**Tabletop pick-and-place arm, four driven axes**

**Who needs it**
- A university workshop that teaches robotics to first-year students.
- Students drive the arm by hand, then program it. They must see how every joint works and mend it themselves.

**What it must do**
- Lift a 20 g block, 15 × 15 mm and 20 mm tall, off the table 160 mm from the arm's turning axis.
- Set it down 180 mm from that axis on a tray 50 mm high, with the block upright throughout.
- Cover pick-up and set-down points 160° apart.
- Give each axis its own hand control.

**Duty and place**
- Indoors, on a desk. Moves last a few seconds, with pauses; power stays on through a lesson.

**Limits**
- Base within 170 × 130 mm. It stands free, loaded, at full reach in any direction.
- Arm under 300 g, so that a student can lift it with one hand.
- 5 V only, 12 W at most.
- One switch stops all drives, even with the computer connected.

**Must work with**
- The students' Arduino UNO boards (68.6 × 53.3 mm, contacts at 2.54 mm pitch) and solderless breadboards.

**Repair**
- Any broken structural piece comes off with hand tools, without cutting or gluing.

**Volume and maker**
- 5 a year.
- Made by a small laser-cutting workshop. It has no moulds or dies, and one person does the assembly.

**Design reasoning**

## What the block asks of the arm

The hand must stay level while two links move it, so three axes place the hand and the fourth closes it. Angles below run from the rear horizontal, up and over to the front.

- Hand (29 g) and block (20 g) weigh 0.48 N.
- At full reach the arm tips its base bearing with 0.2 N × 0.199 m + 0.28 N × 0.16 m, plus the links: about 0.11 N m.
- Three times the block's weight at a friction of 0.4 needs 0.75 N on each jaw.

Upper arm and forearm are 80 mm each. The shoulder lies 15 mm ahead of the turning axis and 58.5 mm above the table. Within the joint limits the wrist gets 140 mm ahead of the shoulder and the grip point is 44 mm further on, so the reach is 199 mm.

## Where the elbow's motor goes

| Option | Result |
|---|---|
| Servo at the elbow | 9 g moves 69 mm forward and shifts the 269 g of arm and block by 2.3 mm. On a base plate without a nose, that would take the loaded arm's centre of mass from about 1 mm inside the front feet's centres to 1.3 mm beyond them. With the nose, which the arm needs anyway, it stays well inside, so tipping alone doesn't rule this out. |
| Servo in the turret, parallel rod | Hand and block load the shoulder with at most 0.48 N × 80 mm = 0.038 N m. With the forearm at 140°, the crank's end comes 35 × sin 40° + 4 = 26.5 mm below the shoulder, exactly the shoulder's height above the turret floor, so the two touch. |
| Servo in the turret, crossed rod | The crank works from about 69° to 216°, over the top and forward, clear of the floor. At full reach it dips into a notch in the front end plate. The rod passes the crank's torque on to the shoulder. |

I take the crossed rod, which keeps the servo's mass and lead off the upper arm, and pay for it at the shoulder. The worst case has the upper arm at 100° and the forearm at 200°, where the forearm turns 1.66° per degree of crank. Hand and block then ask 0.48 N × 80 mm × (0.17 + 2.66 × 0.94) = 0.103 N m, and the links bring it to about 0.118. A taller turret with a parallel rod is the first thing to try in a revision.

## Four servos against their loads

| Axis | Needs | Stall torque |
|---|---|---|
| Base | 0.036 N m turns 0.0019 kg m² through 90° in about 0.6 s | 0.108 N m |
| Shoulder | 0.118 N m | 0.18 N m, metal gears |
| Elbow | 0.48 N × 80 mm × 2.06 = 0.079 N m, about 0.083 with links | 0.108 N m |
| Gripper | 0.75 N a jaw; a third of stall gives 0.8 N | 0.108 N m |

The small servo would stall at the shoulder, so that one has metal gears and a case 1.5 mm deeper on the same footprint. I allow a third of stall for long holding. Shoulder and elbow exceed that with a block at reach, so the arm has to wait empty and leaning back, at about 0.023 N m each.

## Keeping the block upright

Jaws fixed to the forearm would tilt with it through 125°. A wrist servo adds a fifth motor at the worst place. Two parallelograms do the job with two rods and a triangle. Their short sides are 40 mm at 25° and 21 mm at 115°. The upper arm works from 45° to 160° and the forearm from 140° to 265°, so neither parallelogram comes closer than 20° to lying flat.

## Pivots in 3 mm sheet

The arm's pivots without a servo are M3 screws. Each turns in one plate, or two at the right elbow, and forms its own thread in another. The running hole is reamed to 3.03 mm: over 3 mm of thickness and 80 mm of length that allows 0.8 mm of sideways lean. A 3.2 mm clearance hole would allow 5.3 mm. Most moving plates lie 0.1 mm apart.

The threads are only one diameter long. They suit these loads but not repeated hard tightening.

## The hand

The servo hangs shaft down between a collar and a plate. Its lever and link turn the left jaw, and nine-to-the-circle teeth of module 2 turn the right one. The jaw flanks lean 14°, so they lie flat on a 15 mm block. Lever, link and screw heads hang 18.7 mm under the wrist, so the wrist stops 20 mm above the table and the jaws' underside at 12.7 mm.

## Standing without ballast

A heavy foot would use up the mass limit, so the plate is long and wide instead: 150 × 114 mm with feet in its corners, and a nose in front on two more. The base servo's bottom comes level with the plate's underside, so the plate has an opening there. The servo's shaft is the only turning bearing. Two M2 screws 13 mm apart pass the tipping moment to its horn: about 0.11 N m / 13 mm = 8.5 N on the one that is pulled.

Without the nose, the loaded arm's 2.6 N would have only 1 mm of margin at full reach, or 2.6 N mm. A 90° swing in 0.6 s peaks at 5.2 rad/s, where hand, block and links pull outward with 0.11 N m / 9.81 m/s² × (5.2 rad/s)² = 0.30 N, some 80 mm up: 24 N mm, so the arm would tip. The nose is 15 mm deep and 70 mm wide, which makes the plate 165 mm long and gives about 16 mm × 2.6 N = 42 N mm for 4 g. The servo can swing faster still, so the controller's program holds it to 300° a second, the peak of this swing, and takes at least 0.3 s to reach that speed or to stop from it.

Over the full width, the nose's corners would catch the screws under the open gripper. As it is, the nose ends 69 mm from the turning axis, no further out than the corners behind it. Sideways the centre of mass lies 0.11 N m / 2.6 N = 42 mm from that axis and the feet 52 mm, which leaves 10 mm, or 26 N mm. A swing also slows down there, as the travel ends at 90° to either side: stopping takes 45°, so 15° before the end only 8 N mm is left.

If a knob or the arm itself is turned while the servos are switched off, the base jumps at its own 400° a second at switch-on: 24 N mm × (400/300)² = 43 N mm, enough to tip the arm. The UNO needs a sense wire from the base servo's position sensor, so that at switch-on it reads where the arm stands before it sends any pulses, and starts its target from there. This isn't in the model yet.

## Pieces and how they are made

| Pieces | Material | Process |
|---|---|---|
| 34 cut pieces of 26 shapes | Clear acrylic, 3 mm | Laser cut; running holes reamed, M2 holes tapped |
| Gripper plate and collar (two of the 34) | Clear acrylic, 3 mm | Also engraved 0.3 mm for the wrist screws |
| Servos, horns, screws, nuts, shims, feet | Bought | – |
| UNO, breadboard, potentiometers, knobs, switch, supply socket | Bought | – |

At five a year, cut sheet needs no tooling, and a broken piece is cut again from its file. Stick-on feet would have to be glued to each new base plate or control panel, so the feet are rubber, with 4.3 mm stems that push into 4 mm holes. Clear sheet also leaves the linkage in view. The process asks for flat shapes, so corners are made with tabs 0.2 mm loose in their slots, held by screws and captive nuts. Acrylic cracks at sharp notches, so the bolt slots have rounded ends.

Stress in the upper arm is low. The shoulder's full stall torque on the upper arm's weakest slotted section gives 180 N mm / 71 mm³ = 2.5 MPa, where acrylic is usually allowed 5 to 10 MPa under lasting load. The slots' square corners, 1.6 mm from the middle, see a nominal 0.7 MPa.

## Wiring and the stop

Four potentiometers, one an axis, feed the UNO. Its program spreads each knob's turn over the free travel and keeps the joints inside their limits; there are no limit switches.

The servos have their own 5 V, 3 A supply through a cord switch. The UNO runs from USB, and the two supplies share only minus, so the switch stops every servo with USB connected. The arm then sinks, as it has no brakes. The gripper's lead bows out to the left, with slack for full reach.

## Assembly and repair

1. Feet, long screws and nuts go on the base; the deck follows with its servo.
2. Each turret side is built up with its servo and driven plate; each also gets a rod or takes one later, the right side its rear rod now.
3. Floor, inner plate with the left upper arm, end plates and left side are joined and pressed on the base servo. Its centre screw goes in while the way from above is free.
4. Web and right side follow, then forearms, the other two rods and triangle.
5. The finished gripper hangs on three screws, which also release it for repair.

## Check against the brief

| Target | Verdict |
|---|---|
| Lift 20 g | Met on torque: 66% of stall at the shoulder, 77% at the elbow. Warming to be tested |
| 20 mm block off the table at 160 mm | Met: pick-up zone about 135 to 180 mm |
| Set down at 180 mm on a 50 mm tray | Met: about 198 mm at that height |
| Block upright | Met by the linkage; play to be tested |
| Points 160° apart | Met: 180° |
| A hand control for each axis | Met: four knobs |
| Base 170 × 130 mm | Met: plate 165 × 114 mm with its nose; the servos swing within that length |
| Stands free, loaded | Met by estimate in the fastest swing that the program allows: 42 N mm against 24 N mm ahead, 26 N mm against 8 N mm near the sides. To be tested. Missed at switch-on until the sense wire is in |
| Under 300 g | Met by estimate: 249 g |
| 5 V, 12 W | Met: (0.8 + 3 × 0.5 + 0.05) A × 5 V = 11.8 W |
| One stop switch | Met; the arm sinks |
| Power on through a lesson | Met leaning back: 0.023 N m against a third of stall, 0.06 and 0.036 N m. Missed if left at reach, where even empty it takes up to 0.077 and 0.051 N m: the UNO's program must bring the arm back after a pause, and doesn't yet |
| UNO and breadboard | Met: jumper pins at 2.54 mm pitch fit both |
| Repair with hand tools | Met: the pieces are screwed or tabbed, and the feet of the base plate and control panel pull out and push into a new one |

Weak spots: the tipping margin, the crossed rod's load on the shoulder, the base servo's shaft as sole bearing, and short threads. Whether that shaft bears 0.11 N m of tipping isn't shown: its maker must name the limit, or the turret needs a bearing ring. Pieces lower than about 16 mm can't be gripped over the jaws' full thickness.

design.py (build123d, millimetres) builds the pieces and their assembly, and ends with product, the parts list, where each made piece names the folder of its shop programs. Its other words: bodies: what moves as one, the first standing still; joins: how the copies of a body hold; joints: a tree, each at 0 in the pose drawn; loops: pins that close a linkage; couples: gears, screws, belts and cables; cables: drawn only; order: each copy with the way it comes from, and how far; show: about six seconds of the product at work; beside: lies by the product; yearly: how many are made in a year; spec: the ratings, loads, sizes and flows of such a product; drives: what moves each axis; tools: tool points with their payload. Part 1 of 2:

FILE: design.py
"""Four-axis pick-and-place arm of 3 mm clear acrylic, with four micro servos and its breadboard controller."""

import math

from build123d import *


# ---------------------------------------------------------------- sheet, holes and fits
T = 3  # acrylic sheet; set it to the sheet's measured thickness, and slots and layers follow
PLAY = 0.2  # of a tab in its slot
SIDE_PLAY = 0.1  # on each face of a plate that turns: its screw is eased to give it, and stays by the friction of the thread that it forms
LEAD_IN = 0.5  # chamfer on the end of a tab
SCORE = 0.3  # depth of an engraved relief
M3 = 3
M3_HEAD, M3_SLOT = (5.6, 2.1), (0.8, 1)  # slotted round head: across and high; wide and deep
CLEAR = 3.2  # an M3 screw passes it
RUN = 3.03  # reamed: a plate turns on an M3 screw in it
PILOT = 2.6  # an M3 screw forms its own thread in it
NUT_AF, NUT_H = 5.5, 2.4  # ISO 4032 M3
NUT_DEPTH = 4  # from a plate's edge to its captive nut
BOLT_DEPTH, BOLT_SLOT_R = 9.5, 1  # slot for the shank of an M3x12, rounded against cracks
SPACER_D = 9.5

# ---------------------------------------------------------------- micro servo: z = 0 under its ears, the output on z
SERVO_L, SERVO_W = 23.5, 12.4
SERVO_OFFSET = 5.5  # output from the middle of the case
SERVO_UP, SERVO_DOWN = 6.5, 14.5
METAL_SERVO_DOWN = 16  # the shoulder's servo, behind the turret, has metal gears in a deeper case of the same footprint
EAR_L, EAR_T = 32, 2.5
EAR_HOLES = (28, 4)  # pitch along and across
BOSS_D, BOSS_TOP = 11.6, 10.9
GEAR_COVER_D, GEAR_COVER_X = 5, -6.5
SEAMS = (-11.2, -1.5)  # bottom cover and gear cover
CASE_SCREWS, CASE_SCREW_D, CASE_SCREW_H = (20.2, 9.2), 2.4, 1
LEAD_Z, LEAD_POCKET = -12.6, 1.5
WIRE = 0.9  # one core of a servo lead
SPLINE_D, SPLINE_ROOT, SPLINE_TEETH = 4.8, 4.3, 20
OUTPUT_SINK = 2  # of the output in its bush
LEVER_Z = 11.5  # the face of a driven plate that looks at the servo
HORN_Z = LEVER_Z + T
HORN_T, HUB_D, HUB_Z = 1.5, 7, 11.2
HORN_TIP, HORN_REACH, HORN_STUB = 4.2, 14.5, 8.5
HORN_SCREW_R = 11.5
M2, M2_CLEAR = 2, 2.2
STUB_SCREWS = ((-6.5, 0), (6.5, 0))  # fore and aft through the cross horn's short arms: they take the arm's tipping moment
HORN_SCREW_HOLE, HORN_SLOT_END = 2.1, 16  # a drilled hole, or a slot as wide that ends so far out
HUB_HOLE = HUB_D + 0.1
WINDOW = (SERVO_L + 0.3, SERVO_W + 0.3)
LEAD_NOTCH = (1.8, 4.4)
COLLAR_L, COLLAR_W, COLLAR_SCREW = 38, 26, 9.5  # it bridges the servo's ears as a spring: its screws go a tenth of a turn past touching, 9 N each

# ---------------------------------------------------------------- base
FOOT_D, FOOT_H, FOOT_INSET = 10, 3, 5
FOOT_HOLE, FOOT_STEM = 4, 4.04  # the rubber stem as its hole squeezes it: 4.3 when free
BASE_L, BASE_R = 150, 5
BASE_W = 114  # it stands with the payload at full reach to either side
BASE_FRONT = 41  # front edge to the middle of the deck
NOSE_L, NOSE_W = 15, 70  # beyond that edge: the arm stands in a swing at full reach, and the open gripper passes the corners
FOOT_AT = [
    (x + FOOT_INSET - BASE_FRONT, side * (width / 2 - FOOT_INSET))
    for x, width in ((0, BASE_W), (BASE_L - 2 * FOOT_INSET, BASE_W), (-NOSE_L, NOSE_W)) for side in (-1, 1)
]
DECK, DECK_R, POST_PITCH, POST_L = 50, 3, 44, 20
DECK_Z = FOOT_H + POST_L - T
BOARD_AT = (44, 34.3)  # corner of an UNO laid across the tail of the base

# ---------------------------------------------------------------- turret: heights from the lower edge of its sides
SIDE_L, SIDE_H, SIDE_R = 60, 45.5, 4
FLOOR_UP = 3
TURRET_Z = DECK_Z - EAR_T + LEVER_Z - FLOOR_UP
SHOULDER_X, SHOULDER_UP = -15, 32.5
END_X = 25.5
END_LOW, END_TOP = 1, 23.5
END_TABS, END_TAB_L, END_SCREW_UP = (6, 19), 6, 12.5
CRANK_NOTCH = (9, 5)  # the crank dips into it at full reach
FLOOR_TABS = ((-14.5, 15), (17, 10))  # middle, length
TIE_X, TIE_UP, TIE_PITCH, TIE_HOLE = 19, 33, 5.4, 2.8
INNER_TAB_UP, INNER_TAB_L = 13, 8
INNER_TOP, INNER_ARCH, INNER_SAG = 21.5, 8, 2.4

# ---------------------------------------------------------------- arm
LINK = 80  # upper arm, forearm and all three rods
CRANK = 35  # crank and forearm tail
REAR_ARM, REAR_ANGLE = 40, 25  # short side of the lower levelling parallelogram
FRONT_ARM, FRONT_ANGLE = 21, 115  # short side of the upper one
ROD_W, BAR_W, HUB_R, BLEND_R = 8, 12, 7, 4
FOREARM_ROOT, FOREARM_END = 9, 7.5
TRIANGLE_SAG = (3.2, 2.5, 1)  # top, rear and front edge
WEB_FROM, WEB_TO = 17.5, 71.5
WEB_TABS = ((26, 12), (62, 16))  # middle, length
WEB_SCREW_LEFT, WEB_SCREW_RIGHT = 48.5, 37
WEB_WINDOW = (26, 4, 9)  # place, along, across

# ---------------------------------------------------------------- gripper: from the wrist axis, forward is -x
GRIP_L, GRIP_R = 34, 3
CLAMP_X, CLAMP_REAR_Y, CLAMP_LOBE_R = 13.7, 8.7, 3.5
CLAMP_FRONT_Y = 12  # a driver passes the right mount
CLAMP_SCREWS = [(x, side * y) for x, y in ((-CLAMP_X, CLAMP_FRONT_Y), (CLAMP_X, CLAMP_REAR_Y)) for side in (-1, 1)]
MOUNT_L, MOUNT_TONGUES = 12, (-16.5, 11.5)  # the tongues end beside the clamp screws
MOUNT_Y = SERVO_W / 2 + PLAY / 2
RIM = T - SIDE_PLAY  # brings the right forearm into the plane of the top rod
GRIP_W = 2 * (MOUNT_Y + T + RIM)
RELIEF_FROM = MOUNT_Y + T + PLAY / 2
RELIEF_W = 2  # lets a wrist screw pass between collar and plate
WRIST_SCREW = 10
SHIM_D, SHIM_T = 6, WRIST_SCREW - 3 * T  # under its head, so that the screw fills its mount and stops short of the servo
MODULE, TEETH, PRESSURE_ANGLE, BACKLASH, ADDENDUM = 2, 9, 25, 0.3, 1.8  # tooth form
JAW_X, JAW_Y, LOBE_R = -23, MODULE * TEETH / 2, 4
JAW_L, JAW_KNEE, JAW_TIP, FINGER_W = 34, 21, 2.4, 7.5
JAW_PAD, JAW_FLANK = 5, 14  # flat tips that meet, and behind them the angle of the flanks, which lie flat on a 15 mm piece
GRIP_AT = 21  # from the jaw pivots to the middle of the flanks
SERRATIONS, SERRATION_PITCH, SERRATION_DEPTH = 6, 2.5, 0.6
JAW_PIN_R, JAW_PIN_ANGLE, JAW_LUG_ROOT = 27, 50, 8  # the lug stands out sideways, nearly as long as the lever: a jaw turns about as far as the servo
LEVER, GRIP_LINK, GRIP_LINK_W, LEVER_HUB_R = 29, 18, 7, 5.8  # lever and link stay short of their dead centre with the jaws pressed shut
LEVER_KNEE, LEVER_BEND = 21, 20  # the pin lies so many degrees off the horn: the lever passes the forearm with the jaws wide open

# ---------------------------------------------------------------- the layers across the arm: the -y face of each plate
LEFT_Y = -27
CRANK_Y = LEFT_Y - EAR_T + LEVER_Z
ELBOW_ROD_Y = CRANK_Y + T + SIDE_PLAY
LEFT_FOREARM_Y = ELBOW_ROD_Y + T + SIDE_PLAY
LEFT_BAR_Y = LEFT_FOREARM_Y + T + SIDE_PLAY
INNER_Y = LEFT_BAR_Y + T + SIDE_PLAY
ARM_Y = LEFT_BAR_Y + GRIP_W / 2  # middle of arm and gripper
RIGHT_BAR_Y = LEFT_BAR_Y + GRIP_W - T
RIGHT_FOREARM_Y = RIGHT_BAR_Y + T + SIDE_PLAY
TRIANGLE_Y = RIGHT_FOREARM_Y + T + SIDE_PLAY
REAR_ROD_Y = TRIANGLE_Y + 2 * T
RIGHT_Y = RIGHT_BAR_Y + LEVER_Z - EAR_T
TURRET_Y, TURRET_GAP = (LEFT_Y + T + RIGHT_Y) / 2, RIGHT_Y - LEFT_Y - T
WEB_W = GRIP_W - 2 * T

BASE_ANGLE = 21  # of the turret, from straight ahead
UPPER_ANGLE, FOREARM_ANGLE = 62.5, 140  # from the rear horizontal
JAW_ANGLE = 16
BASE_TRAVEL, UPPER_TRAVEL, ELBOW_TRAVEL, JAW_TRAVEL = 90, (45, 160), 45, 90
FOREARM_TRAVEL = (140, 265)  # beyond either end the right forearm meets the top rod
CRANK_END = 216  # beyond it the crank meets the front end plate
WRIST_LOW = 20  # the screws under the gripper are then just clear of the table
SQUEEZE = 6  # the gripper's servo runs on so far past shut, to take up the play and press on a thin piece
SERVO_TORQUE, SERVO_SPEED = 0.108, 400  # stall N m at 5 V, degrees a second
METAL_SERVO_TORQUE, METAL_SERVO_SPEED = 0.18, 600
KNOB_TRAVEL = 300

# ---------------------------------------------------------------- controller and wiring
PITCH, PIN, PIN_L, CONTACT = 2.54, 0.64, 6, 0.6  # 0.1 inch headers
SHELL, SHELL_L, NECK_L, JUMPER_D = 2.4, 14, 5, 1.4
UNO_L, UNO_W, UNO_T, UNO_Z = 68.6, 53.3, 1.6, 2.4  # Arduino UNO R3, from the corner by its barrel jack
UNO_TOP = UNO_Z + UNO_T
UNO_HOLES = ((14, 2.5), (15.2, 50.8), (66, 7.6), (66, 35.6))
UNO_ROWS = {"power": (27.94, 2.54, 8), "analog": (50.8, 2.54, 6), "high": (18.8, 50.8, 10), "low": (45.72, 50.8, 8)}  # first way, ways
UNO_USB, UNO_JACK, UNO_CHIP, UNO_CRYSTAL, UNO_RESET = (-6.3, 38.1), (-1.8, 7.6), (46.5, 16.4), (18.5, 26), (6, 49.5)
UNO_CAPACITORS = ((17.5, 9), (24.8, 9))
UNO_REGULATOR, UNO_FUSE, UNO_BRIDGE = (7.5, 17.5), (4, 26.5), (20, 35.5)
UNO_LAMPS = ((27.9, 42), (27.9, 36.6), (27.9, 34.3), (58.5, 36.6))
USB_DEPTH, USB_AXIS, USB_BLOCK = 8.9, 5.5, (6, 8.4, 9.4)
UNO_HEADERS = (((64.9, 27.9), 0), ((18.3, 46), 90))  # place, turn
STRIP_H = 8.5
UNO_AT, UNO_ANGLE = (170, -60), 76
BREAD_W, BREAD_H = 46, 10
BREAD_L, BREAD_ROWS = 84, 23
COLUMNS = dict(zip("-abcdefghij+", (-7.5, -5.5, -4.5, -3.5, -2.5, -1.5, 1.5, 2.5, 3.5, 4.5, 5.5, 7.5)))  # in pitches
RAIL_BREAKS = (5, 11, 17)  # rows at which the rails have no hole; the plus strip is parted at the middle one
BREAD_AT, BREAD_ANGLE = (237, -6), -11
PLUG_L, PLUG_W, PLUG_H, PLUG_POCKET = 13, 8.6, 4.9, 4
PLUG_MOUTHS, PLUG_SLOPES = ((119, -62, 15), (117, 28, 19), (87, -30, 27), (73, -22, 89)), (45, 90, 35, -10)
POT_D, POT_DEPTH, POT_BUSH, POT_SHAFT, POT_LEN, POT_LUG, POT_REACH, POT_LUG_Z = 16.5, 8.5, 7, 6, 15, 5, 17.5, -3.5
POT_HOLE, POT_TAB, POT_TAB_HOLE, POT_NUT_AF, POT_NUT_H, POT_WASHER = 7.3, 7.8, 3, 10, 2, 0.5  # M7 x 0.75 bush and its locating tab
POT_X, POT_PITCH, POT_ROWS, POT_RAILS = 84, 30, (0, 4, 10, 16), (6, 7, 8, 9)  # beside the breadboard
PANEL_L, PANEL_W, PANEL_FOOT_D, PANEL_FOOT_H, PANEL_FOOT_INSET = 150, 48, 20, 10, 11
KNOB_D, KNOB_H, KNOB_Z, KNOB_BORE, KNOB_HOLLOW, KNOB_FLUTES = 15, 16, 4.8, (5.96, 13), (12, 2.5), 18
SWITCH_L, SWITCH_W, SWITCH_H, ROCKER, ROCKER_Z, ROCKER_TILT = 38, 17, 12, (14, 9), 10.5, 8
INLET_L, INLET_W, INLET_H = 34, 13, 12
INLET_PLUG = (4, 1.7)
SUPPLY_Y, SWITCH_X, INLET_X, SUPPLY_ROWS = 92, 68, 114, (13, 22)


def polar(origin, radius, angle):
    return origin[0] + radius * math.cos(math.radians(angle)), origin[1] + radius * math.sin(math.radians(angle))


def bearing(a, b):
    return math.degrees(math.atan2(b[1] - a[1], b[0] - a[0]))


def knee(a, ra, b, rb, side):
    """Where a link of length ra from a meets one of length rb from b; side 1 is left of the way from a to b."""
    span = math.dist(a, b)
    return polar(a, ra, bearing(a, b) + side * math.degrees(math.acos((ra**2 + span**2 - rb**2) / (2 * ra * span))))


def tangent(centre, radius, outside, side):
    """Where a line from a point outside touches a circle."""
    return polar(centre, radius, bearing(centre, outside) + side * math.degrees(math.acos(radius / math.dist(centre, outside))))


# Pivots of the arm as (x, z). The elbow linkage is crossed.
SHOULDER = (SHOULDER_X, TURRET_Z + SHOULDER_UP)
ELBOW = polar(SHOULDER, LINK, UPPER_ANGLE)
WRIST = polar(ELBOW, LINK, FOREARM_ANGLE)
TAIL = polar(ELBOW, -CRANK, FOREARM_ANGLE)
CRANK_PIN = knee(SHOULDER, CRANK, TAIL, LINK, 1)
CRANK_ANGLE = bearing(SHOULDER, CRANK_PIN)
REAR_FOOT, REAR_HEAD = (polar(p, REAR_ARM, REAR_ANGLE) for p in (SHOULDER, ELBOW))
TOP_FOOT, TOP_HEAD = (polar(p, FRONT_ARM, FRONT_ANGLE) for p in (ELBOW, WRIST))

# Pivots of the gripper as (x, y) from the wrist, and its layers as the z of each underside.
LEVER_HUB, LEFT_PIVOT, RIGHT_PIVOT = (-SERVO_OFFSET, 0), (JAW_X, -JAW_Y), (JAW_X, JAW_Y)
PLATE_Z = -EAR_T / 2 - T
JAW_Z = PLATE_Z - SIDE_PLAY - T
GRIP_LINK_Z = JAW_Z - 3 * T


def jaw_pin(opening):
    return polar(LEFT_PIVOT, JAW_PIN_R, 180 + JAW_PIN_ANGLE + opening)


def lever_pin(opening):
    return knee(LEVER_HUB, LEVER, jaw_pin(opening), GRIP_LINK, 1)


def lever_angle(opening):
    return bearing(LEVER_HUB, lever_pin(opening)) % 360


LEVER_ANGLE, LEVER_SHUT, LEVER_OPEN = lever_angle(JAW_ANGLE), lever_angle(0) - SQUEEZE, lever_angle(JAW_TRAVEL)
ELBOW_ANGLE = FOREARM_ANGLE - UPPER_ANGLE


# ================================================================ the limits that the controller's program keeps
# It also holds the base to 300 degrees a second, and takes at least 0.3 s to reach that speed or to stop from it, so that the loaded arm stands
def crossed(angle):
    """The crank's angle to the upper arm for an angle of the forearm to it, or the other way round."""
    return 2 * math.degrees(math.atan((LINK - CRANK) / (LINK + CRANK) / math.tan(math.radians(angle / 2))))


def forearm_limits(upper):
    """How high and how low the forearm may go with the upper arm there: short of top rod, end plate, table and the rod's dead centres."""
    drop = (polar(SHOULDER, LINK, upper)[1] - WRIST_LOW) / LINK
    high = max(FOREARM_TRAVEL[0], upper + ELBOW_ANGLE - ELBOW_TRAVEL, upper + crossed(CRANK_END - upper))
    low = min(FOREARM_TRAVEL[1], upper + ELBOW_ANGLE + ELBOW_TRAVEL, 180 + math.degrees(math.asin(min(drop, 1))))
    return high, low


def knob_turns(base, upper, forearm, lever):
    """Each potentiometer's whole turn spans the free travel of its axis and no more. The third spans forearm_limits at the
    present shoulder angle, and the program sets the crank to upper + crossed(forearm - upper)."""
    spans = ((-BASE_TRAVEL, BASE_TRAVEL), UPPER_TRAVEL, forearm_limits(upper), (LEVER_SHUT, LEVER_OPEN))
    return [KNOB_TRAVEL * (angle - start) / (end - start) for angle, (start, end) in zip((base, upper, forearm, lever), spans)]


# ================================================================ features that several plates share
def holes(diameter, *places):
    with Locations(*places):
        Circle(diameter / 2, mode=Mode.SUBTRACT)


def slots(length, width, *places):
    """Slots for tabs of that section."""
    with Locations(*places):
        Rectangle(length + PLAY, width + PLAY, mode=Mode.SUBTRACT)


def tab(length, at, angle):
    """A tab that stands one sheet thickness out from an edge, toward angle."""
    half = length / 2
    with Locations(Location(at, angle)):
        Polygon((-1, -half), (T - LEAD_IN, -half), (T, LEAD_IN - half), (T, half - LEAD_IN), (T - LEAD_IN, half), (-1, half), align=None)


def nut_slot(at, angle):
    """A T-slot for an M3x12 and its nut, from an edge toward angle."""
    with Locations(Location(at, angle)):
        RectangleRounded(2 * BOLT_DEPTH, CLEAR, BOLT_SLOT_R, mode=Mode.SUBTRACT)
        with Locations((NUT_DEPTH, 0)):
            Rectangle(NUT_H + PLAY, NUT_AF + PLAY, align=(Align.MIN, Align.CENTER), mode=Mode.SUBTRACT)


def servo_seat(at):
    """Window for a servo and the thread holes for its collar."""
    with Locations(at):
        Rectangle(*WINDOW, mode=Mode.SUBTRACT)
        holes(PILOT, (0, COLLAR_SCREW), (0, -COLLAR_SCREW))


def horn_seat():
    """Hole for a horn's hub, and a slot for the pointed screw that drives the plate."""
    holes(HUB_HOLE, (0, 0))
    with Locations(((HORN_SCREW_R + HORN_SLOT_END) / 2, 0)):
        SlotCenterToCenter(HORN_SLOT_END - HORN_SCREW_R, HORN_SCREW_HOLE, mode=Mode.SUBTRACT)


def taper(a, ra, b, rb):
    """A bar with round ends of two radii and tangent sides."""
    way, lean = bearing(a, b), math.degrees(math.acos((ra - rb) / math.dist(a, b)))
    Polygon(polar(a, ra, way - lean), polar(b, rb, way - lean), polar(b, rb, way + lean), polar(a, ra, way + lean), align=None)
    for centre, radius in ((a, ra), (b, rb)):
        with Locations(centre):
            Circle(radius)


def boss(sketch, radius):
    """A round boss at the origin, blended into the bar that is already there."""
    Circle(radius)
    corners = [v for v in sketch.vertices() if abs(Vector(v).length - radius) < 1e-4 and abs(v.Y) > 1]
    fillet(corners, BLEND_R)


def hollow(a, ra, b, rb, sag):
    """Three points of a concave edge that is tangent to two round ends, on the right of the way from a to b."""
    radius = math.dist(a, b) ** 2 / (8 * sag)
    centre = knee(a, ra + radius, b, rb + radius, -1)
    start, end = polar(a, ra, bearing(a, centre)), polar(b, rb, bearing(b, centre))
    return start, polar(centre, radius, bearing(centre, ((start[0] + end[0]) / 2, (start[1] + end[1]) / 2))), end


# ================================================================ base
def make_base_plate():
    with BuildPart() as plate:
        with BuildSketch() as outline:
            with Locations((BASE_L / 2 - BASE_FRONT, 0)):
                RectangleRounded(BASE_L, BASE_W, BASE_R)
            with Locations((-BASE_FRONT, 0)):
                RectangleRounded(2 * NOSE_L, NOSE_W, BASE_R)
            notches = [v for v in outline.vertices() if abs(v.X + BASE_FRONT) < 1e-4 and abs(v.Y) < NOSE_W / 2 + 1]
            fillet(notches, BASE_R)  # against cracks
            RectangleRounded(DECK, DECK, DECK_R, rotation=45, mode=Mode.SUBTRACT)  # the deck's own outline
            holes(CLEAR, *GridLocations(POST_PITCH, POST_PITCH, 2, 2))
            holes(CLEAR, *[(BOARD_AT[0] + y, BOARD_AT[1] - x) for x, y in UNO_HOLES])  # Arduino UNO hole pattern
            holes(FOOT_HOLE, *FOOT_AT)
        extrude(amount=T)
    return plate.part


def make_servo_deck():
    with BuildPart() as deck:
        with BuildSketch():
            RectangleRounded(DECK, DECK, DECK_R)
            servo_seat((0, 0))
            holes(PILOT, *GridLocations(POST_PITCH, POST_PITCH, 2, 2))
        extrude(amount=T)
    return deck.part


def make_servo_collar():
    with BuildPart() as collar:
        with BuildSketch():
            SlotOverall(COLLAR_L, COLLAR_W)
            Rectangle(*WINDOW, mode=Mode.SUBTRACT)
            with Locations((WINDOW[0] / 2, 0)):
                Rectangle(2 * LEAD_NOTCH[0], LEAD_NOTCH[1], mode=Mode.SUBTRACT)  # the lead passes here on the way in
            holes(CLEAR, (0, COLLAR_SCREW), (0, -COLLAR_SCREW))
        extrude(amount=T)
    return collar.part


# ================================================================ turret
def side_openings():
    servo_seat((SHOULDER_X + SERVO_OFFSET, SHOULDER_UP))
    for x in (-END_X, END_X):
        slots(T, END_TAB_L, *[(x, up) for up in END_TABS])
        holes(CLEAR, (x, END_SCREW_UP))
    for x, length in FLOOR_TABS:
        slots(length, T, (x, FLOOR_UP + T / 2))
    with Locations((TIE_X, TIE_UP)), GridLocations(0, TIE_PITCH, 1, 2):
        Rectangle(TIE_HOLE, TIE_HOLE, mode=Mode.SUBTRACT)  # for a cable tie


def make_left_side():
    with BuildPart() as side:
        with BuildSketch():
            RectangleRounded(SIDE_L, SIDE_H, SIDE_R, align=(Align.CENTER, Align.MIN))
            side_openings()
        extrude(amount=T)
    return side.part


def make_right_side():
    pivot = polar((SHOULDER_X, SHOULDER_UP), REAR_ARM, REAR_ANGLE)
    front, rear = ((way * (SIDE_L / 2 - SIDE_R), SIDE_H - SIDE_R) for way in (-1, 1))
    with BuildPart() as side:
        with BuildSketch():
            RectangleRounded(SIDE_L, SIDE_H, SIDE_R, align=(Align.CENTER, Align.MIN))
            Polygon(front, rear, pivot, align=None)  # the peak that carries the rear rod
            for corner in (front, rear):
                taper(corner, SIDE_R, pivot, SIDE_R)
            side_openings()
            holes(PILOT, pivot)
        extrude(amount=T)
    return side.part


def make_turret_floor():
    with BuildPart() as floor:
        with BuildSketch():
            with Locations((0, TURRET_Y)):
                Rectangle(2 * END_X - T - PLAY, TURRET_GAP)
            for x, length in FLOOR_TABS:
                tab(length, (x, LEFT_Y + T), -90)
                tab(length, (x, RIGHT_Y), 90)
            holes(HUB_HOLE, (0, 0))
            holes(HORN_SCREW_HOLE, (0, HORN_SCREW_R), (0, -HORN_SCREW_R))
            holes(M2, *STUB_SCREWS)  # tapped
        extrude(amount=T)
    return floor.part


def make_end_plate():
    with BuildPart() as plate:
        with BuildSketch():
            with Locations((TURRET_Y, (END_LOW + END_TOP) / 2)):
                Rectangle(TURRET_GAP, END_TOP - END_LOW)
            for edge, out in ((LEFT_Y + T, 180), (RIGHT_Y, 0)):
                for up in END_TABS:
                    tab(END_TAB_L, (edge, up), out)
                nut_slot((edge, END_SCREW_UP), out + 180)
            slots(T, INNER_TAB_L, (INNER_Y + T / 2, INNER_TAB_UP))
            with Locations((CRANK_Y + T / 2 + 1, END_TOP)):
                RectangleRounded(CRANK_NOTCH[0], 2 * CRANK_NOTCH[1], T / 2, mode=Mode.SUBTRACT)
        extrude(amount=T)
    return plate.part


def make_inner_plate():
    half, low, hub = END_X - T / 2, FLOOR_UP + T, (SHOULDER_X, SHOULDER_UP)
    back = hollow((half, INNER_TOP), 0, hub, HUB_R, INNER_SAG)
    with BuildPart() as plate:
        with BuildSketch():
            with BuildLine():
                Polyline(back[2], hub, tangent(hub, HUB_R, (-half, INNER_TOP), -1), (-half, INNER_TOP), (-half, low), (half, low), back[0])
                ThreePointArc(*back)
            make_face()
            with Locations(hub):
                Circle(HUB_R)
            tab(INNER_TAB_L, (half, INNER_TAB_UP), 0)
            tab(INNER_TAB_L, (-half, INNER_TAB_UP), 180)
            holes(2 * INNER_ARCH, (0, low - T / 2))  # arch over the base horn
            holes(PILOT, hub)
        extrude(amount=T)
    return plate.part


# ================================================================ arm
def upper_bar(web_screw):
    taper((0, 0), BAR_W / 2, (LINK, 0), BAR_W / 2)
    for x, length in WEB_TABS:
        slots(length, T, (x, 0))
    holes(CLEAR, (web_screw, 0))
    holes(PILOT, (LINK, 0))


def make_left_upper_arm():
    with BuildPart() as bar:
        with BuildSketch():
            upper_bar(WEB_SCREW_LEFT)
            holes(RUN, (0, 0))
        extrude(amount=T)
    return bar.part


def make_right_upper_arm():
    with BuildPart() as bar:
        with BuildSketch() as outline:
            upper_bar(WEB_SCREW_RIGHT)
            boss(outline, HUB_R)
            horn_seat()
        extrude(amount=T)
    return bar.part


def make_web():
    with BuildPart() as web:
        with BuildSketch():
            with Locations(((WEB_FROM + WEB_TO) / 2, 0)):
                Rectangle(WEB_TO - WEB_FROM, WEB_W)
            for x, length in WEB_TABS:
                tab(length, (x, WEB_W / 2), 90)
                tab(length, (x, -WEB_W / 2), -90)
            nut_slot((WEB_SCREW_LEFT, -WEB_W / 2), 90)
            nut_slot((WEB_SCREW_RIGHT, WEB_W / 2), -90)
            with Locations((WEB_WINDOW[0], 0)):
                Rectangle(*WEB_WINDOW[1:], mode=Mode.SUBTRACT)
        extrude(amount=T)
    return web.part


def make_crank():
    with BuildPart() as crank:
        with BuildSketch() as outline:
            taper((0, 0), ROD_W / 2, (CRANK, 0), ROD_W / 2)
            boss(outline, HUB_R)
            horn_seat()
            holes(RUN, (CRANK, 0))
        extrude(amount=T)
    return crank.part


def make_rod():
    with BuildPart() as rod:
        with BuildSketch():
            with Locations((LINK / 2, 0)):
                SlotCenterToCenter(LINK, ROD_W)
            holes(PILOT, (0, 0))
            holes(RUN, (LINK, 0))
        extrude(amount=T)
    return rod.part


def make_left_forearm():
    with BuildPart() as bar:
        with BuildSketch() as outline:
            taper((0, 0), FOREARM_ROOT / 2, (LINK, 0), FOREARM_END / 2)
            taper((0, 0), FOREARM_ROOT / 2, (-CRANK, 0), ROD_W / 2)  # tail
            boss(outline, BAR_W / 2)
            holes(RUN, (0, 0), (LINK, 0))
            holes(PILOT, (-CRANK, 0))
        extrude(amount=T)
    return bar.part


def make_right_forearm():
    with BuildPart() as bar:
        with BuildSketch() as outline:
            taper((0, 0), FOREARM_ROOT / 2, (LINK, 0), FOREARM_END / 2)
            boss(outline, BAR_W / 2)
            holes(RUN, (0, 0), (LINK, 0))
        extrude(amount=T)
    return bar.part


def make_triangle():
    elbow, rear, front = ((0, 0), BAR_W / 2), (polar((0, 0), REAR_ARM, REAR_ANGLE), ROD_W / 2), (polar((0, 0), FRONT_ARM, FRONT_ANGLE), ROD_W / 2)
    top, back, nose = (hollow(*a, *b, sag) for (a, b), sag in zip(((rear, front), (elbow, rear), (front, elbow)), TRIANGLE_SAG))
    with BuildPart() as triangle:
        with BuildSketch():
            with BuildLine():
                for edge, corner, following in ((back, rear, top), (top, front, nose), (nose, elbow, back)):
                    ThreePointArc(*edge)
                    Polyline(edge[2], corner[0], following[0])
            make_face()
            for centre, radius in (elbow, rear, front):
                with Locations(centre):
                    Circle(radius)
            holes(RUN, elbow[0], rear[0], front[0])
        extrude(amount=T)
    return triangle.part


def make_spacer():
    with BuildPart() as spacer:
        with BuildSketch():
            Circle(SPACER_D / 2)
            holes(CLEAR, (0, 0))
        extrude(amount=T)
    return spacer.part


# ================================================================ gripper
def gripper_frame():
    RectangleRounded(GRIP_L, GRIP_W, GRIP_R)
    taper(CLAMP_SCREWS[0], CLAMP_LOBE_R, CLAMP_SCREWS[1], CLAMP_LOBE_R)


def gripper_window():
    """The servo's window, widened for the two wrist mounts."""
    Rectangle(*WINDOW, mode=Mode.SUBTRACT)
    Rectangle(MOUNT_L + PLAY, 2 * RELIEF_FROM, mode=Mode.SUBTRACT)


def make_gripper_collar():
    with BuildPart() as collar:
        with BuildSketch():
            gripper_frame()
            gripper_window()
            with Locations((-WINDOW[0] / 2, 0)):
                Rectangle(2 * LEAD_NOTCH[0], LEAD_NOTCH[1], mode=Mode.SUBTRACT)
            holes(CLEAR, *CLAMP_SCREWS)
        extrude(amount=T)
        with BuildSketch(Plane.XY.offset(T)):
            Rectangle(RELIEF_W, GRIP_W)
        extrude(amount=-SCORE, mode=Mode.SUBTRACT)
    return collar.part


def make_gripper_plate():
    with BuildPart() as plate:
        with BuildSketch():
            gripper_frame()
            Polygon(RIGHT_PIVOT, LEFT_PIVOT, *CLAMP_SCREWS[:2], align=None)  # nose that carries the jaws
            taper(LEFT_PIVOT, LOBE_R, RIGHT_PIVOT, LOBE_R)
            for pivot, screw in zip((LEFT_PIVOT, RIGHT_PIVOT), CLAMP_SCREWS):
                taper(pivot, LOBE_R, screw, CLAMP_LOBE_R)
            gripper_window()
            holes(PILOT, *CLAMP_SCREWS)
            holes(RUN, LEFT_PIVOT, RIGHT_PIVOT)
        extrude(amount=T)
        with BuildSketch(Plane.XY.offset(T)):
            Rectangle(RELIEF_W, GRIP_W)
        extrude(amount=-SCORE, mode=Mode.SUBTRACT)
    return plate.part


def mount_body():
    """Tongues as thick as the servo's ears, clamped with them, and a tab down into the plate."""
    front, rear = MOUNT_TONGUES
    with Locations(((front + rear) / 2, 0)):
        Rectangle(rear - front, EAR_T)
    tab(MOUNT_L, (0, -EAR_T / 2), -90)


def make_left_mount():
    with BuildPart() as mount:
        with BuildSketch():
            mount_body()
            tab(MOUNT_L, (0, EAR_T / 2), 90)
            holes(PILOT, (0, 0))
        extrude(amount=T)
    return mount.part


def make_right_mount():
    head, neck, half = polar((0, 0), FRONT_ARM, FRONT_ANGLE), EAR_T / 2 + T + PLAY, MOUNT_L / 2
    with BuildPart() as mount:
        with BuildSketch():
            mount_body()
            Polygon((-half, 0), (half, 0), (half, neck), tangent(head, ROD_W / 2, (half, neck), 1), tangent(head, ROD_W / 2, (-half, neck), -1), (-half, neck), align=None)
            with Locations(head):
                Circle(ROD_W / 2)
            holes(PILOT, (0, 0), head)
        extrude(amount=T)
    return mount.part


def tooth():
    """One involute tooth along +x."""
    base = JAW_Y * math.cos(math.radians(PRESSURE_ANGLE))
    tip, root = JAW_Y + ADDENDUM, JAW_Y - 1.25 * MODULE
    involute = lambda r: math.tan(math.acos(base / r)) - math.acos(base / r)
    half = lambda r: math.degrees((math.pi * MODULE - BACKLASH) / (4 * JAW_Y) + involute(JAW_Y) - involute(r))
    low, high = ([polar((0, 0), r, way * half(r)) for r in (base, (base + tip) / 2, tip)] for way in (-1, 1))
    with BuildSketch() as sketch:
        with BuildLine():
            ThreePointArc(*low)
            Line(low[2], high[2])
            ThreePointArc(*high)
            Polyline(high[0], polar((0, 0), root - 1, 2 * half(base)), polar((0, 0), root - 1, -2 * half(base)), low[0])
        make_face()
    return sketch.sketch


def jaw_blank(form, first, count):
    """Toothed root and finger: the finger points along +x and grips toward +y."""
    face, half, slope = JAW_Y - SIDE_PLAY, FINGER_W / 2, math.tan(math.radians(JAW_FLANK))
    heel = (JAW_L - JAW_PAD, face)
    throat, back = (heel[0] - (face - half) / slope, half), (JAW_KNEE, face - (heel[0] - JAW_KNEE) * slope - FINGER_W)
    Circle(JAW_Y - 1.25 * MODULE)
    with PolarLocations(0, count, first, count * 360 / TEETH):
        add(form)
    Polygon((0, -half), back, (JAW_L, face - JAW_TIP), (JAW_L, face), heel, throat, (0, half), align=None)
    with Locations(Location(polar(heel, -(SERRATIONS + 1) * SERRATION_PITCH / 2, JAW_FLANK), JAW_FLANK)), GridLocations(SERRATION_PITCH, 0, SERRATIONS, 1):
        RegularPolygon(SERRATION_DEPTH, 4, mode=Mode.SUBTRACT)


def make_left_jaw():
    pin, form = polar((0, 0), JAW_PIN_R, -JAW_PIN_ANGLE), tooth()
    with BuildPart() as jaw:
        with BuildSketch():
            jaw_blank(form, 90 - 360 / TEETH, 7)  # a tooth on the line of centres when shut
            taper((JAW_LUG_ROOT, 0), GRIP_LINK_W / 2, pin, GRIP_LINK_W / 2)  # lug for the link
            holes(PILOT, (0, 0), pin)
        extrude(amount=T)
    return jaw.part


def make_right_jaw():
    form = tooth()
    with BuildPart() as jaw:
        with BuildSketch():
            jaw_blank(form, 90 - 180 / TEETH, 7)  # a gap on the line of centres when shut
            holes(PILOT, (0, 0))
        extrude(amount=T)
    return jaw.part


def make_gripper_lever():
    pin = polar((0, 0), LEVER, -LEVER_BEND)
    with BuildPart() as lever:
        with BuildSketch():
            taper((0, 0), LEVER_HUB_R, (LEVER_KNEE, 0), GRIP_LINK_W / 2)
            taper((LEVER_KNEE, 0), GRIP_LINK_W / 2, pin, GRIP_LINK_W / 2)
            holes(HUB_HOLE, (0, 0))
            holes(HORN_SCREW_HOLE, (HORN_SCREW_R, 0))
            holes(PILOT, pin)
        extrude(amount=T)
    return lever.part


def make_gripper_link():
    with BuildPart() as link:
        with BuildSketch():
            with Locations((GRIP_LINK / 2, 0)):
                SlotCenterToCenter(GRIP_LINK, GRIP_LINK_W)
            holes(RUN, (0, 0), (GRIP_LINK, 0))
        extrude(amount=T)
    return link.part


# ================================================================ control panel
def make_control_panel():
    with BuildPart() as panel:
        with BuildSketch():
            RectangleRounded(PANEL_L, PANEL_W, PANEL_FOOT_INSET)
            with GridLocations(POT_PITCH, 0, 4, 1):
                holes(POT_HOLE, (0, 0))
                holes(POT_TAB_HOLE, (POT_TAB, 0))
            holes(FOOT_HOLE, *GridLocations(PANEL_L - 2 * PANEL_FOOT_INSET, PANEL_W - 2 * PANEL_FOOT_INSET, 2, 2))
        extrude(amount=T)
    return panel.part


# ================================================================ bought: servo and fasteners
UP = (Align.CENTER, Align.CENTER, Align.MIN)
DOWN = (Align.CENTER, Align.CENTER, Align.MAX)


def make_servo_case(down=SERVO_DOWN):
    with BuildPart() as case:
        with BuildSketch(Plane.XY.offset(-down)):
            with Locations((-SERVO_OFFSET, 0)):
                RectangleRounded(SERVO_L, SERVO_W, 0.8)
        extrude(amount=down + SERVO_UP)
        with BuildSketch(*[Plane.XY.offset(z) for z in SEAMS]):
            with Locations((-SERVO_OFFSET, 0)):
                Rectangle(SERVO_L + 1, SERVO_W + 1)
                RectangleRounded(SERVO_L - 0.4, SERVO_W - 0.4, 0.6, mode=Mode.SUBTRACT)
        extrude(amount=0.2, mode=Mode.SUBTRACT)
        with BuildSketch():  # ears
            with Locations((-SERVO_OFFSET, 0)):
                RectangleRounded(EAR_L, SERVO_W, 2)
                holes(1.8, *GridLocations(*EAR_HOLES, 2, 3).local_locations)
        extrude(amount=EAR_T)
        with BuildSketch(Plane.XY.offset(SERVO_UP)):  # covers of the output gear and the idlers
            Circle(BOSS_D / 2)
            with Locations((GEAR_COVER_X, 0)):
                Circle(GEAR_COVER_D / 2)
        extrude(amount=BOSS_TOP - SERVO_UP)
        with Locations((0, 0, BOSS_TOP)):
            Cylinder(SPLINE_D / 2 + 0.05, OUTPUT_SINK + 0.05, align=DOWN, mode=Mode.SUBTRACT)  # output bush
        with BuildSketch(Plane.XY.offset(-down)):  # the corners are notched for the screw heads
            with Locations((-SERVO_OFFSET, 0)), GridLocations(*[pitch + CASE_SCREW_D for pitch in CASE_SCREWS], 2, 2):
                RectangleRounded(2 * CASE_SCREW_D, 2 * CASE_SCREW_D, CASE_SCREW_D / 2)
        extrude(amount=CASE_SCREW_H, mode=Mode.SUBTRACT)
        with Locations((SERVO_L / 2 - SERVO_OFFSET, 0, LEAD_Z)):
            Box(2 * LEAD_POCKET, 3 * WIRE + 0.6, WIRE + 0.5, mode=Mode.SUBTRACT)  # where the lead comes out
    return case.part


def cross_recess(top, span, depth):
    with Locations((0, 0, top)):
        Box(span, span / 4, depth, align=DOWN, mode=Mode.SUBTRACT)
        Box(span / 4, span, depth, align=DOWN, mode=Mode.SUBTRACT)


def make_servo_case_screw():
    with BuildPart() as head:
        Cylinder(CASE_SCREW_D / 2, CASE_SCREW_H, align=UP)
        cross_recess(CASE_SCREW_H, 1.6, 0.5)
    return head.part


def spline():
    Polygon(*[polar((0, 0), (SPLINE_ROOT if k % 2 else SPLINE_D) / 2, 180 * k / SPLINE_TEETH) for k in range(2 * SPLINE_TEETH)], align=None)


def make_servo_output():
    with BuildPart() as output:
        with Locations((0, 0, BOSS_TOP - OUTPUT_SINK)):
            Cylinder(SPLINE_D / 2, HUB_Z - BOSS_TOP + OUTPUT_SINK, align=UP)
        with BuildSketch(Plane.XY.offset(HUB_Z)):
            spline()
        extrude(amount=HORN_Z - HUB_Z)
        with Locations((0, 0, HORN_Z)):
            Cylinder(1, 4.5, align=DOWN, mode=Mode.SUBTRACT)  # M2
    return output.part


def make_horn(arms=((0, HORN_REACH),), opened=()):
    with BuildPart() as horn:
        with BuildSketch(Plane.XY.offset(HUB_Z)):
            Circle(HUB_D / 2)
        extrude(amount=HORN_Z - HUB_Z + HORN_T)
        with BuildSketch(Plane.XY.offset(HORN_Z)):
            for angle, reach in arms:
                taper((0, 0), HUB_D / 2 - 0.5, polar((0, 0), reach - HORN_TIP / 2, angle), HORN_TIP / 2)
            for angle, reach in arms:
                if reach > HORN_SCREW_R:
                    holes(1.4, *[polar((0, 0), r, angle) for r in (HORN_SCREW_R - 6, HORN_SCREW_R - 3, HORN_SCREW_R)])
            for place in opened:
                holes(M2_CLEAR, place)
        extrude(amount=HORN_T)
        with BuildSketch(Plane.XY.offset(HUB_Z)):
            spline()
        extrude(amount=HORN_Z - HUB_Z, mode=Mode.SUBTRACT)
        Hole(1.1)
    return horn.part


def make_cross_horn():
    """The holes in its short arms are opened with a drill for M2."""
    return make_horn(((0, HORN_REACH), (90, HORN_STUB), (180, HORN_REACH), (270, HORN_STUB)), [(y, x) for x, y in STUB_SCREWS])


def make_screw(d, length, head_d, head_h, point):
    """Pan head with a cross recess; point is the length of the tip's cone."""
    rim, tip = (head_d / 2, 0.42 * head_h), max(d / 2 - point, 0.2)
    with BuildPart() as screw:
        with BuildSketch(Plane.XZ):
            with BuildLine():
                Polyline((0.28 * head_d, head_h), (0, head_h), (0, -length), (tip, -length), (d / 2, point - length), (d / 2, 0), (head_d / 2, 0), rim)
                TangentArc(rim, (0.28 * head_d, head_h), tangent=(0, 1))
            make_face()
        revolve(axis=Axis.Z)
        cross_recess(head_h, 0.5 * head_d, 0.6 * head_h)
    return screw.part


def make_m3_screw(length):
    """Slotted round head."""
    (across, high), (wide, deep), tip = M3_HEAD, M3_SLOT, 0.35
    rim = (across / 2, 0.3)
    with BuildPart() as screw:
        with BuildSketch(Plane.XZ):
            with BuildLine():
                Polyline((0, high), (0, -length), (M3 / 2 - tip, -length), (M3 / 2, tip - length), (M3 / 2, 0), (across / 2, 0), rim)
                TangentArc((0, high), rim, tangent=(1, 0))
            make_face()
        revolve(axis=Axis.Z)
        with Locations((0, 0, high - deep)):
            Box(across + 1, wide, high, align=UP, mode=Mode.SUBTRACT)
    return screw.part


def make_m2_screw(length):
    return make_screw(M2, length, 4, 1.6, 0.25)  # ISO 7045


def make_horn_screw():
    return make_screw(2, 8, 3.8, 1.66, 1.6)  # pointed, 2 x 8


def make_nut():
    with BuildPart() as nut:
        with BuildSketch():
            RegularPolygon(NUT_AF / 2, 6, major_radius=False)
            holes(M3, (0, 0))
        extrude(amount=NUT_H)
    return nut.part


def make_shim():
    with BuildPart() as shim:  # DIN 988
        with BuildSketch():
            Circle(SHIM_D / 2)
            holes(M3 + 0.06, (0, 0))
        extrude(amount=SHIM_T)
    return shim.part


def make_foot(across=FOOT_D, high=FOOT_H):
    with BuildPart() as foot:
        Cone(0.42 * across, across / 2, high, align=DOWN)
        fillet(foot.edges().sort_by(Axis.Z)[0], 0.3 * high)
        Cylinder(FOOT_STEM / 2, T, align=UP)  # pushed into its plate
        chamfer(foot.edges().sort_by(Axis.Z)[-1], LEAD_IN)
    return foot.part


# ================================================================ bought: controller, breadboard and wiring
def make_uno_board():
    with BuildPart() as board:
        with BuildSketch(Plane.XY.offset(UNO_Z)):
            Polygon((0, 0), (66, 0), (66, 2.5), (UNO_L, 5.1), (UNO_L, 37.8), (66, 40.4), (66, 51.8), (64.5, UNO_W), (0, UNO_W), align=None)
            holes(CLEAR, *UNO_HOLES)
        extrude(amount=UNO_T)
        with Locations((4, UNO_USB[1] - 6), (4, UNO_USB[1] + 6), (6, UNO_JACK[1]), UNO_HEADERS[0][0]):
            Cone(0.4, 1.2, UNO_Z, align=UP)  # the longest solder tails, on which it lies
        for x, y, ways in UNO_ROWS.values():
            with Locations(*[(x + k * PITCH, y, UNO_Z) for k in range(ways)]):
                Box(PIN, PIN, 1.5, align=DOWN)
        with Locations((7.5, UNO_USB[1], UNO_Z)), GridLocations(2, 2.5, 2, 2):
            Box(PIN, PIN, 1.5, align=DOWN)
        with Locations((3, UNO_JACK[1] - 4.5, UNO_Z), (11, UNO_JACK[1], UNO_Z)):
            Box(0.4, 2.2, 1.5, align=DOWN)
    return board.part


def make_usb_socket():
    with BuildPart() as socket:  # USB type B
        Box(16.3, 12, 10.9, align=(Align.MIN, Align.CENTER, Align.MIN))
        with BuildSketch(Plane.YZ):
            Polygon((-4.2, 1.6), (4.2, 1.6), (4.2, 7.9), (2.8, 9.4), (-2.8, 9.4), (-4.2, 7.9), align=None)
        extrude(amount=USB_DEPTH, mode=Mode.SUBTRACT)
        with BuildSketch(Plane.YZ):  # seam round the folded shell
            with Locations((0, USB_AXIS)):
                Rectangle(11.2, 10, align=Align.CENTER)
                Rectangle(10.6, 9.4, mode=Mode.SUBTRACT)
        extrude(amount=0.4, mode=Mode.SUBTRACT)
        with Locations((USB_DEPTH, 0)):
            Box(*USB_BLOCK, align=(Align.MIN, Align.CENTER, Align.MIN), mode=Mode.SUBTRACT)
    return socket.part


def make_usb_tongue():
    with BuildPart() as tongue:  # the insulator that carries the four contacts down to the board
        with Locations((USB_DEPTH, 0)):
            Box(*USB_BLOCK, align=(Align.MIN, Align.CENTER, Align.MIN))
        with BuildSketch(Plane.YZ.offset(USB_DEPTH)):
            with Locations((0, USB_AXIS)):
                Rectangle(5.6, 3.2)
                with GridLocations(2.5, 3.2, 2, 2):
                    Rectangle(1, 0.6, mode=Mode.SUBTRACT)
        extrude(amount=0.5 - USB_DEPTH)
    return tongue.part


def make_smd(length, width, height):
    with BuildPart() as body:
        Box(length, width, height, align=UP)
    return body.part


def make_power_jack():
    with BuildPart() as jack:  # barrel socket 5.5 x 2.1
        Box(3.5, 9, 11, align=(Align.MIN, Align.CENTER, Align.MIN))
        with BuildSketch(Plane.YZ):
            Rectangle(8, 6.5, align=(Align.CENTER, Align.MIN))
            with Locations((0, 6.5)):
                Circle(4)
        extrude(amount=14)
        with BuildSketch(Plane.YZ):
            with Locations((0, 6.5)):
                Circle(3.15)
                Circle(1, mode=Mode.SUBTRACT)
        extrude(amount=9.5, mode=Mode.SUBTRACT)
    return jack.part


def pin_holes(top, places):
    """Spring contacts for 0.64 mm square pins."""
    with Locations(*[(x, y, top) for x, y in places]):
        Box(CONTACT, CONTACT, PIN_L + 0.5, align=DOWN, mode=Mode.SUBTRACT)


def make_socket_strip(ways):
    with BuildPart() as strip:
        with Locations(((ways - 1) * PITCH / 2, 0)):
            Box(ways * PITCH, PITCH, STRIP_H, align=UP)
        pin_holes(STRIP_H, [(k * PITCH, 0) for k in range(ways)])
    return strip.part


def make_processor():
    with BuildPart() as chip:  # ATmega328P in its 28-way socket
        Box(35.6, 10, 3.5, align=UP)
        Box(34.8, 6.6, 7.2, align=UP)
        with GridLocations(PITCH, 7.2, 14, 2):
            Box(1.2, 0.8, 5.6, align=UP)
    return chip.part


def make_capacitor():
    with BuildPart() as can:
        Box(6.6, 6.6, 1, align=UP)
        Cylinder(3.15, 5.8, align=UP)
    return can.part


def make_crystal():
    with BuildPart() as can:
        with BuildSketch():
            SlotOverall(11, 4.5, rotation=90)
        extrude(amount=3.5)
    return can.part


def make_reset_button():
    with BuildPart() as button:
        Box(6, 6, 2.6, align=UP)
        Cylinder(1.6, 3.6, align=UP)
    return button.part


def make_programming_header():
    with BuildPart() as header:
        Box(2 * PITCH, 3 * PITCH, PITCH, align=UP)
        with GridLocations(PITCH, PITCH, 2, 3):
            Box(PIN, PIN, STRIP_H, align=UP)
    return header.part


def tie_point(column, row):
    return COLUMNS[column] * PITCH, (row - (BREAD_ROWS - 1) / 2) * PITCH


def make_breadboard():
    with BuildPart() as board:
        with BuildSketch():
            RectangleRounded(BREAD_W, BREAD_L, 1)
        extrude(amount=BREAD_H)
        with Locations((0, 0, BREAD_H)):
            Box(3, BREAD_ROWS * PITCH + 6, 2.5, align=DOWN, mode=Mode.SUBTRACT)  # channel between the two fields
        with Locations((0, -BREAD_L / 2)):
            Box(3.6, 3.2, 6, align=UP, mode=Mode.SUBTRACT)  # socket for the next board
        with Locations((0, BREAD_L / 2), (-BREAD_W / 2, -30), (-BREAD_W / 2, 30)):
            Box(3.4, 3.4, 6, align=UP)  # lugs
        pin_holes(BREAD_H, [tie_point(c, r) for c in COLUMNS for r in range(BREAD_ROWS) if c not in "+-" or r not in RAIL_BREAKS])
    return board.part


def make_jumper_pin():
    with BuildPart() as pin:
        Box(SHELL, SHELL, SHELL_L - NECK_L, align=UP)
        Cylinder(SHELL / 2 - 0.1, SHELL_L, align=UP)  # the neck that guards the wire
        Box(PIN, PIN, PIN_L, align=DOWN)
        with Locations((0, 0, SHELL_L)):
            Cylinder(JUMPER_D / 2 + 0.15, 2, align=DOWN, mode=Mode.SUBTRACT)  # the wire is crimped in here
    return pin.part


def make_pin_strip():
    with BuildPart() as strip:
        Box(SHELL, 3 * PITCH, PITCH, align=UP)
        with Locations((0, 0, -PIN_L)), GridLocations(0, PITCH, 1, 3):
            Box(PIN, PIN, 2 * PIN_L, align=UP)
    return strip.part

def make_servo_plug():
    """Three-way housing at 2.54 pitch: pins go in at z = 0, the lead comes in from below."""
    with BuildPart() as plug:
        Box(PLUG_W, PLUG_H, PLUG_L, align=DOWN)
        with Locations((0, PLUG_H / 2, 0)):
            Box(PLUG_W - 3, 1.6, 2, align=DOWN)  # locking ramp
            with GridLocations(PLUG_W - 0.8, 0, 2, 1):
                Box(0.8, 2, PLUG_L / 2, align=DOWN)  # keying ribs
        pin_holes(0, [(k * PITCH, 0) for k in (-1, 0, 1)])
        with Locations((0, 0, -PLUG_L)), GridLocations(PITCH, 0, 3, 1):
            Box(2, 3, PLUG_POCKET, align=UP, mode=Mode.SUBTRACT)
        with Locations((0, -PLUG_H / 2, -PLUG_POCKET)), GridLocations(PITCH, 0, 3, 1):
            Box(1.2, 1.6, 2.4, mode=Mode.SUBTRACT)  # windows for the contacts' barbs
    return plug.part


def make_pot_body():
    with BuildPart() as body:
        Cylinder(POT_D / 2, POT_DEPTH, align=DOWN)
        fillet(body.edges().sort_by(Axis.Z)[0], 0.8)
        with Locations((0, 2.5 - POT_REACH / 2, POT_LUG_Z + 0.9)):
            Box(3 * POT_LUG - 1, POT_REACH - 5, 1.4)  # the track's board
        with Locations((0, -POT_REACH / 2, POT_LUG_Z)), GridLocations(POT_LUG, 0, 3, 1):
            Box(2.2, POT_REACH, 0.5)  # solder lugs
        Cylinder(POT_BUSH / 2, POT_BUSH, align=UP)
        with Locations((POT_TAB, 0, 0.5)):
            Box(0.9, 2.4, 2)  # locating tab
        with Locations((0, 0, -1.5)):
            Cylinder(POT_SHAFT / 2 + 0.05, POT_LEN, align=UP, mode=Mode.SUBTRACT)
    return body.part


def make_pot_shaft():
    with BuildPart() as shaft:
        with Locations((0, 0, POT_LEN)):
            Cylinder(POT_SHAFT / 2, POT_LEN + 1.45, align=DOWN)
        chamfer(shaft.edges().sort_by(Axis.Z)[-1], 0.5)
        with Locations((0, 0, POT_LEN)):
            Box(1, POT_D, 7, align=DOWN, mode=Mode.SUBTRACT)
            with PolarLocations(POT_SHAFT / 2, 18, start_angle=10):
                Box(0.5, 0.4, 7, align=DOWN, mode=Mode.SUBTRACT)
    return shaft.part


def make_pot_nut():
    with BuildPart() as nut:
        Cylinder(POT_NUT_AF / 2 + 0.8, POT_WASHER, align=UP)  # its washer
        with BuildSketch(Plane.XY.offset(POT_WASHER)):
            RegularPolygon(POT_NUT_AF / 2, 6, major_radius=False)
        extrude(amount=POT_NUT_H)
        Hole(POT_BUSH / 2)
    return nut.part


def make_knob():
    with BuildPart() as knob:
        Cylinder(KNOB_D / 2, KNOB_H, align=UP)
        chamfer(knob.edges().sort_by(Axis.Z)[-1], 0.8)
        with Locations((0, 0, 3)), PolarLocations(KNOB_D / 2 + 0.25, KNOB_FLUTES):
            Cylinder(0.9, KNOB_H, align=UP, mode=Mode.SUBTRACT)
        for across, deep in (KNOB_BORE, KNOB_HOLLOW):
            Cylinder(across / 2, deep, align=UP, mode=Mode.SUBTRACT)
        with Locations((0, KNOB_D / 4, KNOB_H)):
            Box(1.2, 4.5, 0.4, align=DOWN, mode=Mode.SUBTRACT)  # pointer
    return knob.part


def make_switch_case():
    with BuildPart() as case:
        with BuildSketch():
            RectangleRounded(SWITCH_L, SWITCH_W, 5)
        extrude(amount=SWITCH_H)
        fillet(case.faces().sort_by(Axis.Z)[-1].edges(), 1.5)
        with Locations((0, 0, SWITCH_H)):
            Box(ROCKER[0] + 1.6, ROCKER[1] + 0.2, 5, align=DOWN, mode=Mode.SUBTRACT)
        with Locations((0, 0, ROCKER_Z)):
            Cylinder(1.05, ROCKER[1] + 3, rotation=(90, 0, 0), mode=Mode.SUBTRACT)  # the rocker's bearings
        with Locations((0, 0, SWITCH_H / 2)), GridLocations(SWITCH_L, 0, 2, 1):
            Box(6, 7, 2.4, mode=Mode.SUBTRACT)  # entries for the wires
    return case.part


def make_switch_rocker():
    with BuildPart() as rocker:
        with BuildSketch(Plane.XZ):
            Polygon((-ROCKER[0] / 2, -1.5), (ROCKER[0] / 2, -1.5), (ROCKER[0] / 2, 4), (0, 3), (-ROCKER[0] / 2, 4), align=None)
        extrude(amount=ROCKER[1] / 2, both=True)
        Cylinder(1, ROCKER[1] + 2.8, rotation=(90, 0, 0))
    return rocker.part


def make_supply_socket():
    """Barrel socket 4.0 x 1.7 at -x, two screw terminals at +x."""
    with BuildPart() as socket:
        Box(INLET_L / 2, INLET_W, INLET_H, align=(Align.MIN, Align.CENTER, Align.MIN))
        with BuildSketch(Plane.YZ):
            with Locations((0, INLET_H / 2)):
                Circle(INLET_H / 2 - 0.5)
        extrude(amount=-INLET_L / 2)
        with BuildSketch(Plane.YZ.offset(-INLET_L / 2)):
            with Locations((0, INLET_H / 2)):
                Circle(INLET_PLUG[0] / 2 + 0.1)
                Circle(INLET_PLUG[1] / 2 - 0.05, mode=Mode.SUBTRACT)
        extrude(amount=9.5, mode=Mode.SUBTRACT)
        with Locations((INLET_L / 2, 0, INLET_H / 2)), GridLocations(0, 2 * PITCH, 1, 2):
            Box(6, 2.6, 2.6, mode=Mode.SUBTRACT)
        with Locations((INLET_L / 2 - 4, 0, INLET_H)), GridLocations(0, 2 * PITCH, 1, 2):
            Cylinder(1.6, 2, align=DOWN, mode=Mode.SUBTRACT)  # the terminals' screws lie down here
    return socket.part


# ================================================================ places
X, Y, Z = Vector(1, 0, 0), Vector(0, 1, 0), Vector(0, 0, 1)
FLIP = Rot(180, 0, 0)


def point(pivot, y):
    return Vector(pivot[0], y, pivot[1])


def way(angle):
    return point(polar((0, 0), 1, angle), 0)


def upright(pivot, y, angle=0):
    """A plate in the plane of the arm, from y to y + T."""
    return Plane(point(pivot, y + T), way(angle), -Y).location


def from_left(pivot, y, gap=SIDE_PLAY):
    """A screw that enters the plate at y from the left."""
    return Plane(point(pivot, y - gap), X, -Y).location


def from_right(pivot, y, gap=SIDE_PLAY):
    return Plane(point(pivot, y + T + gap), X, Y).location


def at(place, *local):
    return (place * Pos(*local)).position


def along(place, *local):
    return at(place, *local) - place.position


BASE = Rot(0, 0, -BASE_ANGLE) * Pos(-SERVO_OFFSET, 0, 0)  # under the middle of the deck
HAND = Pos(point(WRIST, ARM_Y))
TURRET = (0, TURRET_Z)
WEB = Plane(point(SHOULDER, ARM_Y), way(UPPER_ANGLE), way(UPPER_ANGLE + 90)).location
END_SCREWS = [(x, TURRET_Z + END_SCREW_UP) for x in (-END_X, END_X)]
POSTS = [BASE * p for p in GridLocations(POST_PITCH, POST_PITCH, 2, 2)]
FEET = [BASE * Pos(*p, FOOT_H) for p in FOOT_AT]

# Base, shoulder, elbow and gripper servo, and their horns.
SERVOS = [
    BASE * Pos(SERVO_OFFSET, 0, DECK_Z - EAR_T),
    Plane(point(SHOULDER, RIGHT_Y + T + EAR_T), -X, -Y).location,
    Plane(point(SHOULDER, LEFT_Y - EAR_T), -X, Y).location,
    HAND * Plane((*LEVER_HUB, EAR_T / 2), -X, -Z).location,
]
LEVER_WAYS = [Y, way(UPPER_ANGLE), way(CRANK_ANGLE), Vector(polar((0, 0), 1, LEVER_ANGLE - LEVER_BEND))]
HORNS = [Plane(s.position, x, along(s, 0, 0, 1)).location for s, x in zip(SERVOS, LEVER_WAYS)]
COLLARS = [s * Pos(-SERVO_OFFSET, 0, -T) for s in SERVOS[:3]]
METAL, PLASTIC = 1, (0, 2, 3)  # which servos have which gears
WRIST_SCREWS = [from_left(WRIST, LEFT_FOREARM_Y, SIDE_PLAY + SHIM_T), from_right(WRIST, RIGHT_FOREARM_Y, SIDE_PLAY + SHIM_T)]


def case_screws(servo, down):
    return [SERVOS[servo] * Pos(-SERVO_OFFSET, 0, CASE_SCREW_H - down) * p * FLIP for p in GridLocations(*CASE_SCREWS, 2, 2)]


UNO = Pos(*UNO_AT) * Rot(0, 0, UNO_ANGLE)
UNO_PARTS = UNO * Pos(0, 0, UNO_TOP)
BREAD = Pos(*BREAD_AT) * Rot(0, 0, BREAD_ANGLE)
PANEL = BREAD * Pos(POT_X, 0, PANEL_FOOT_H) * Rot(0, 0, -90)
PANEL_FEET = [PANEL * p for p in GridLocations(PANEL_L - 2 * PANEL_FOOT_INSET, PANEL_W - 2 * PANEL_FOOT_INSET, 2, 2)]
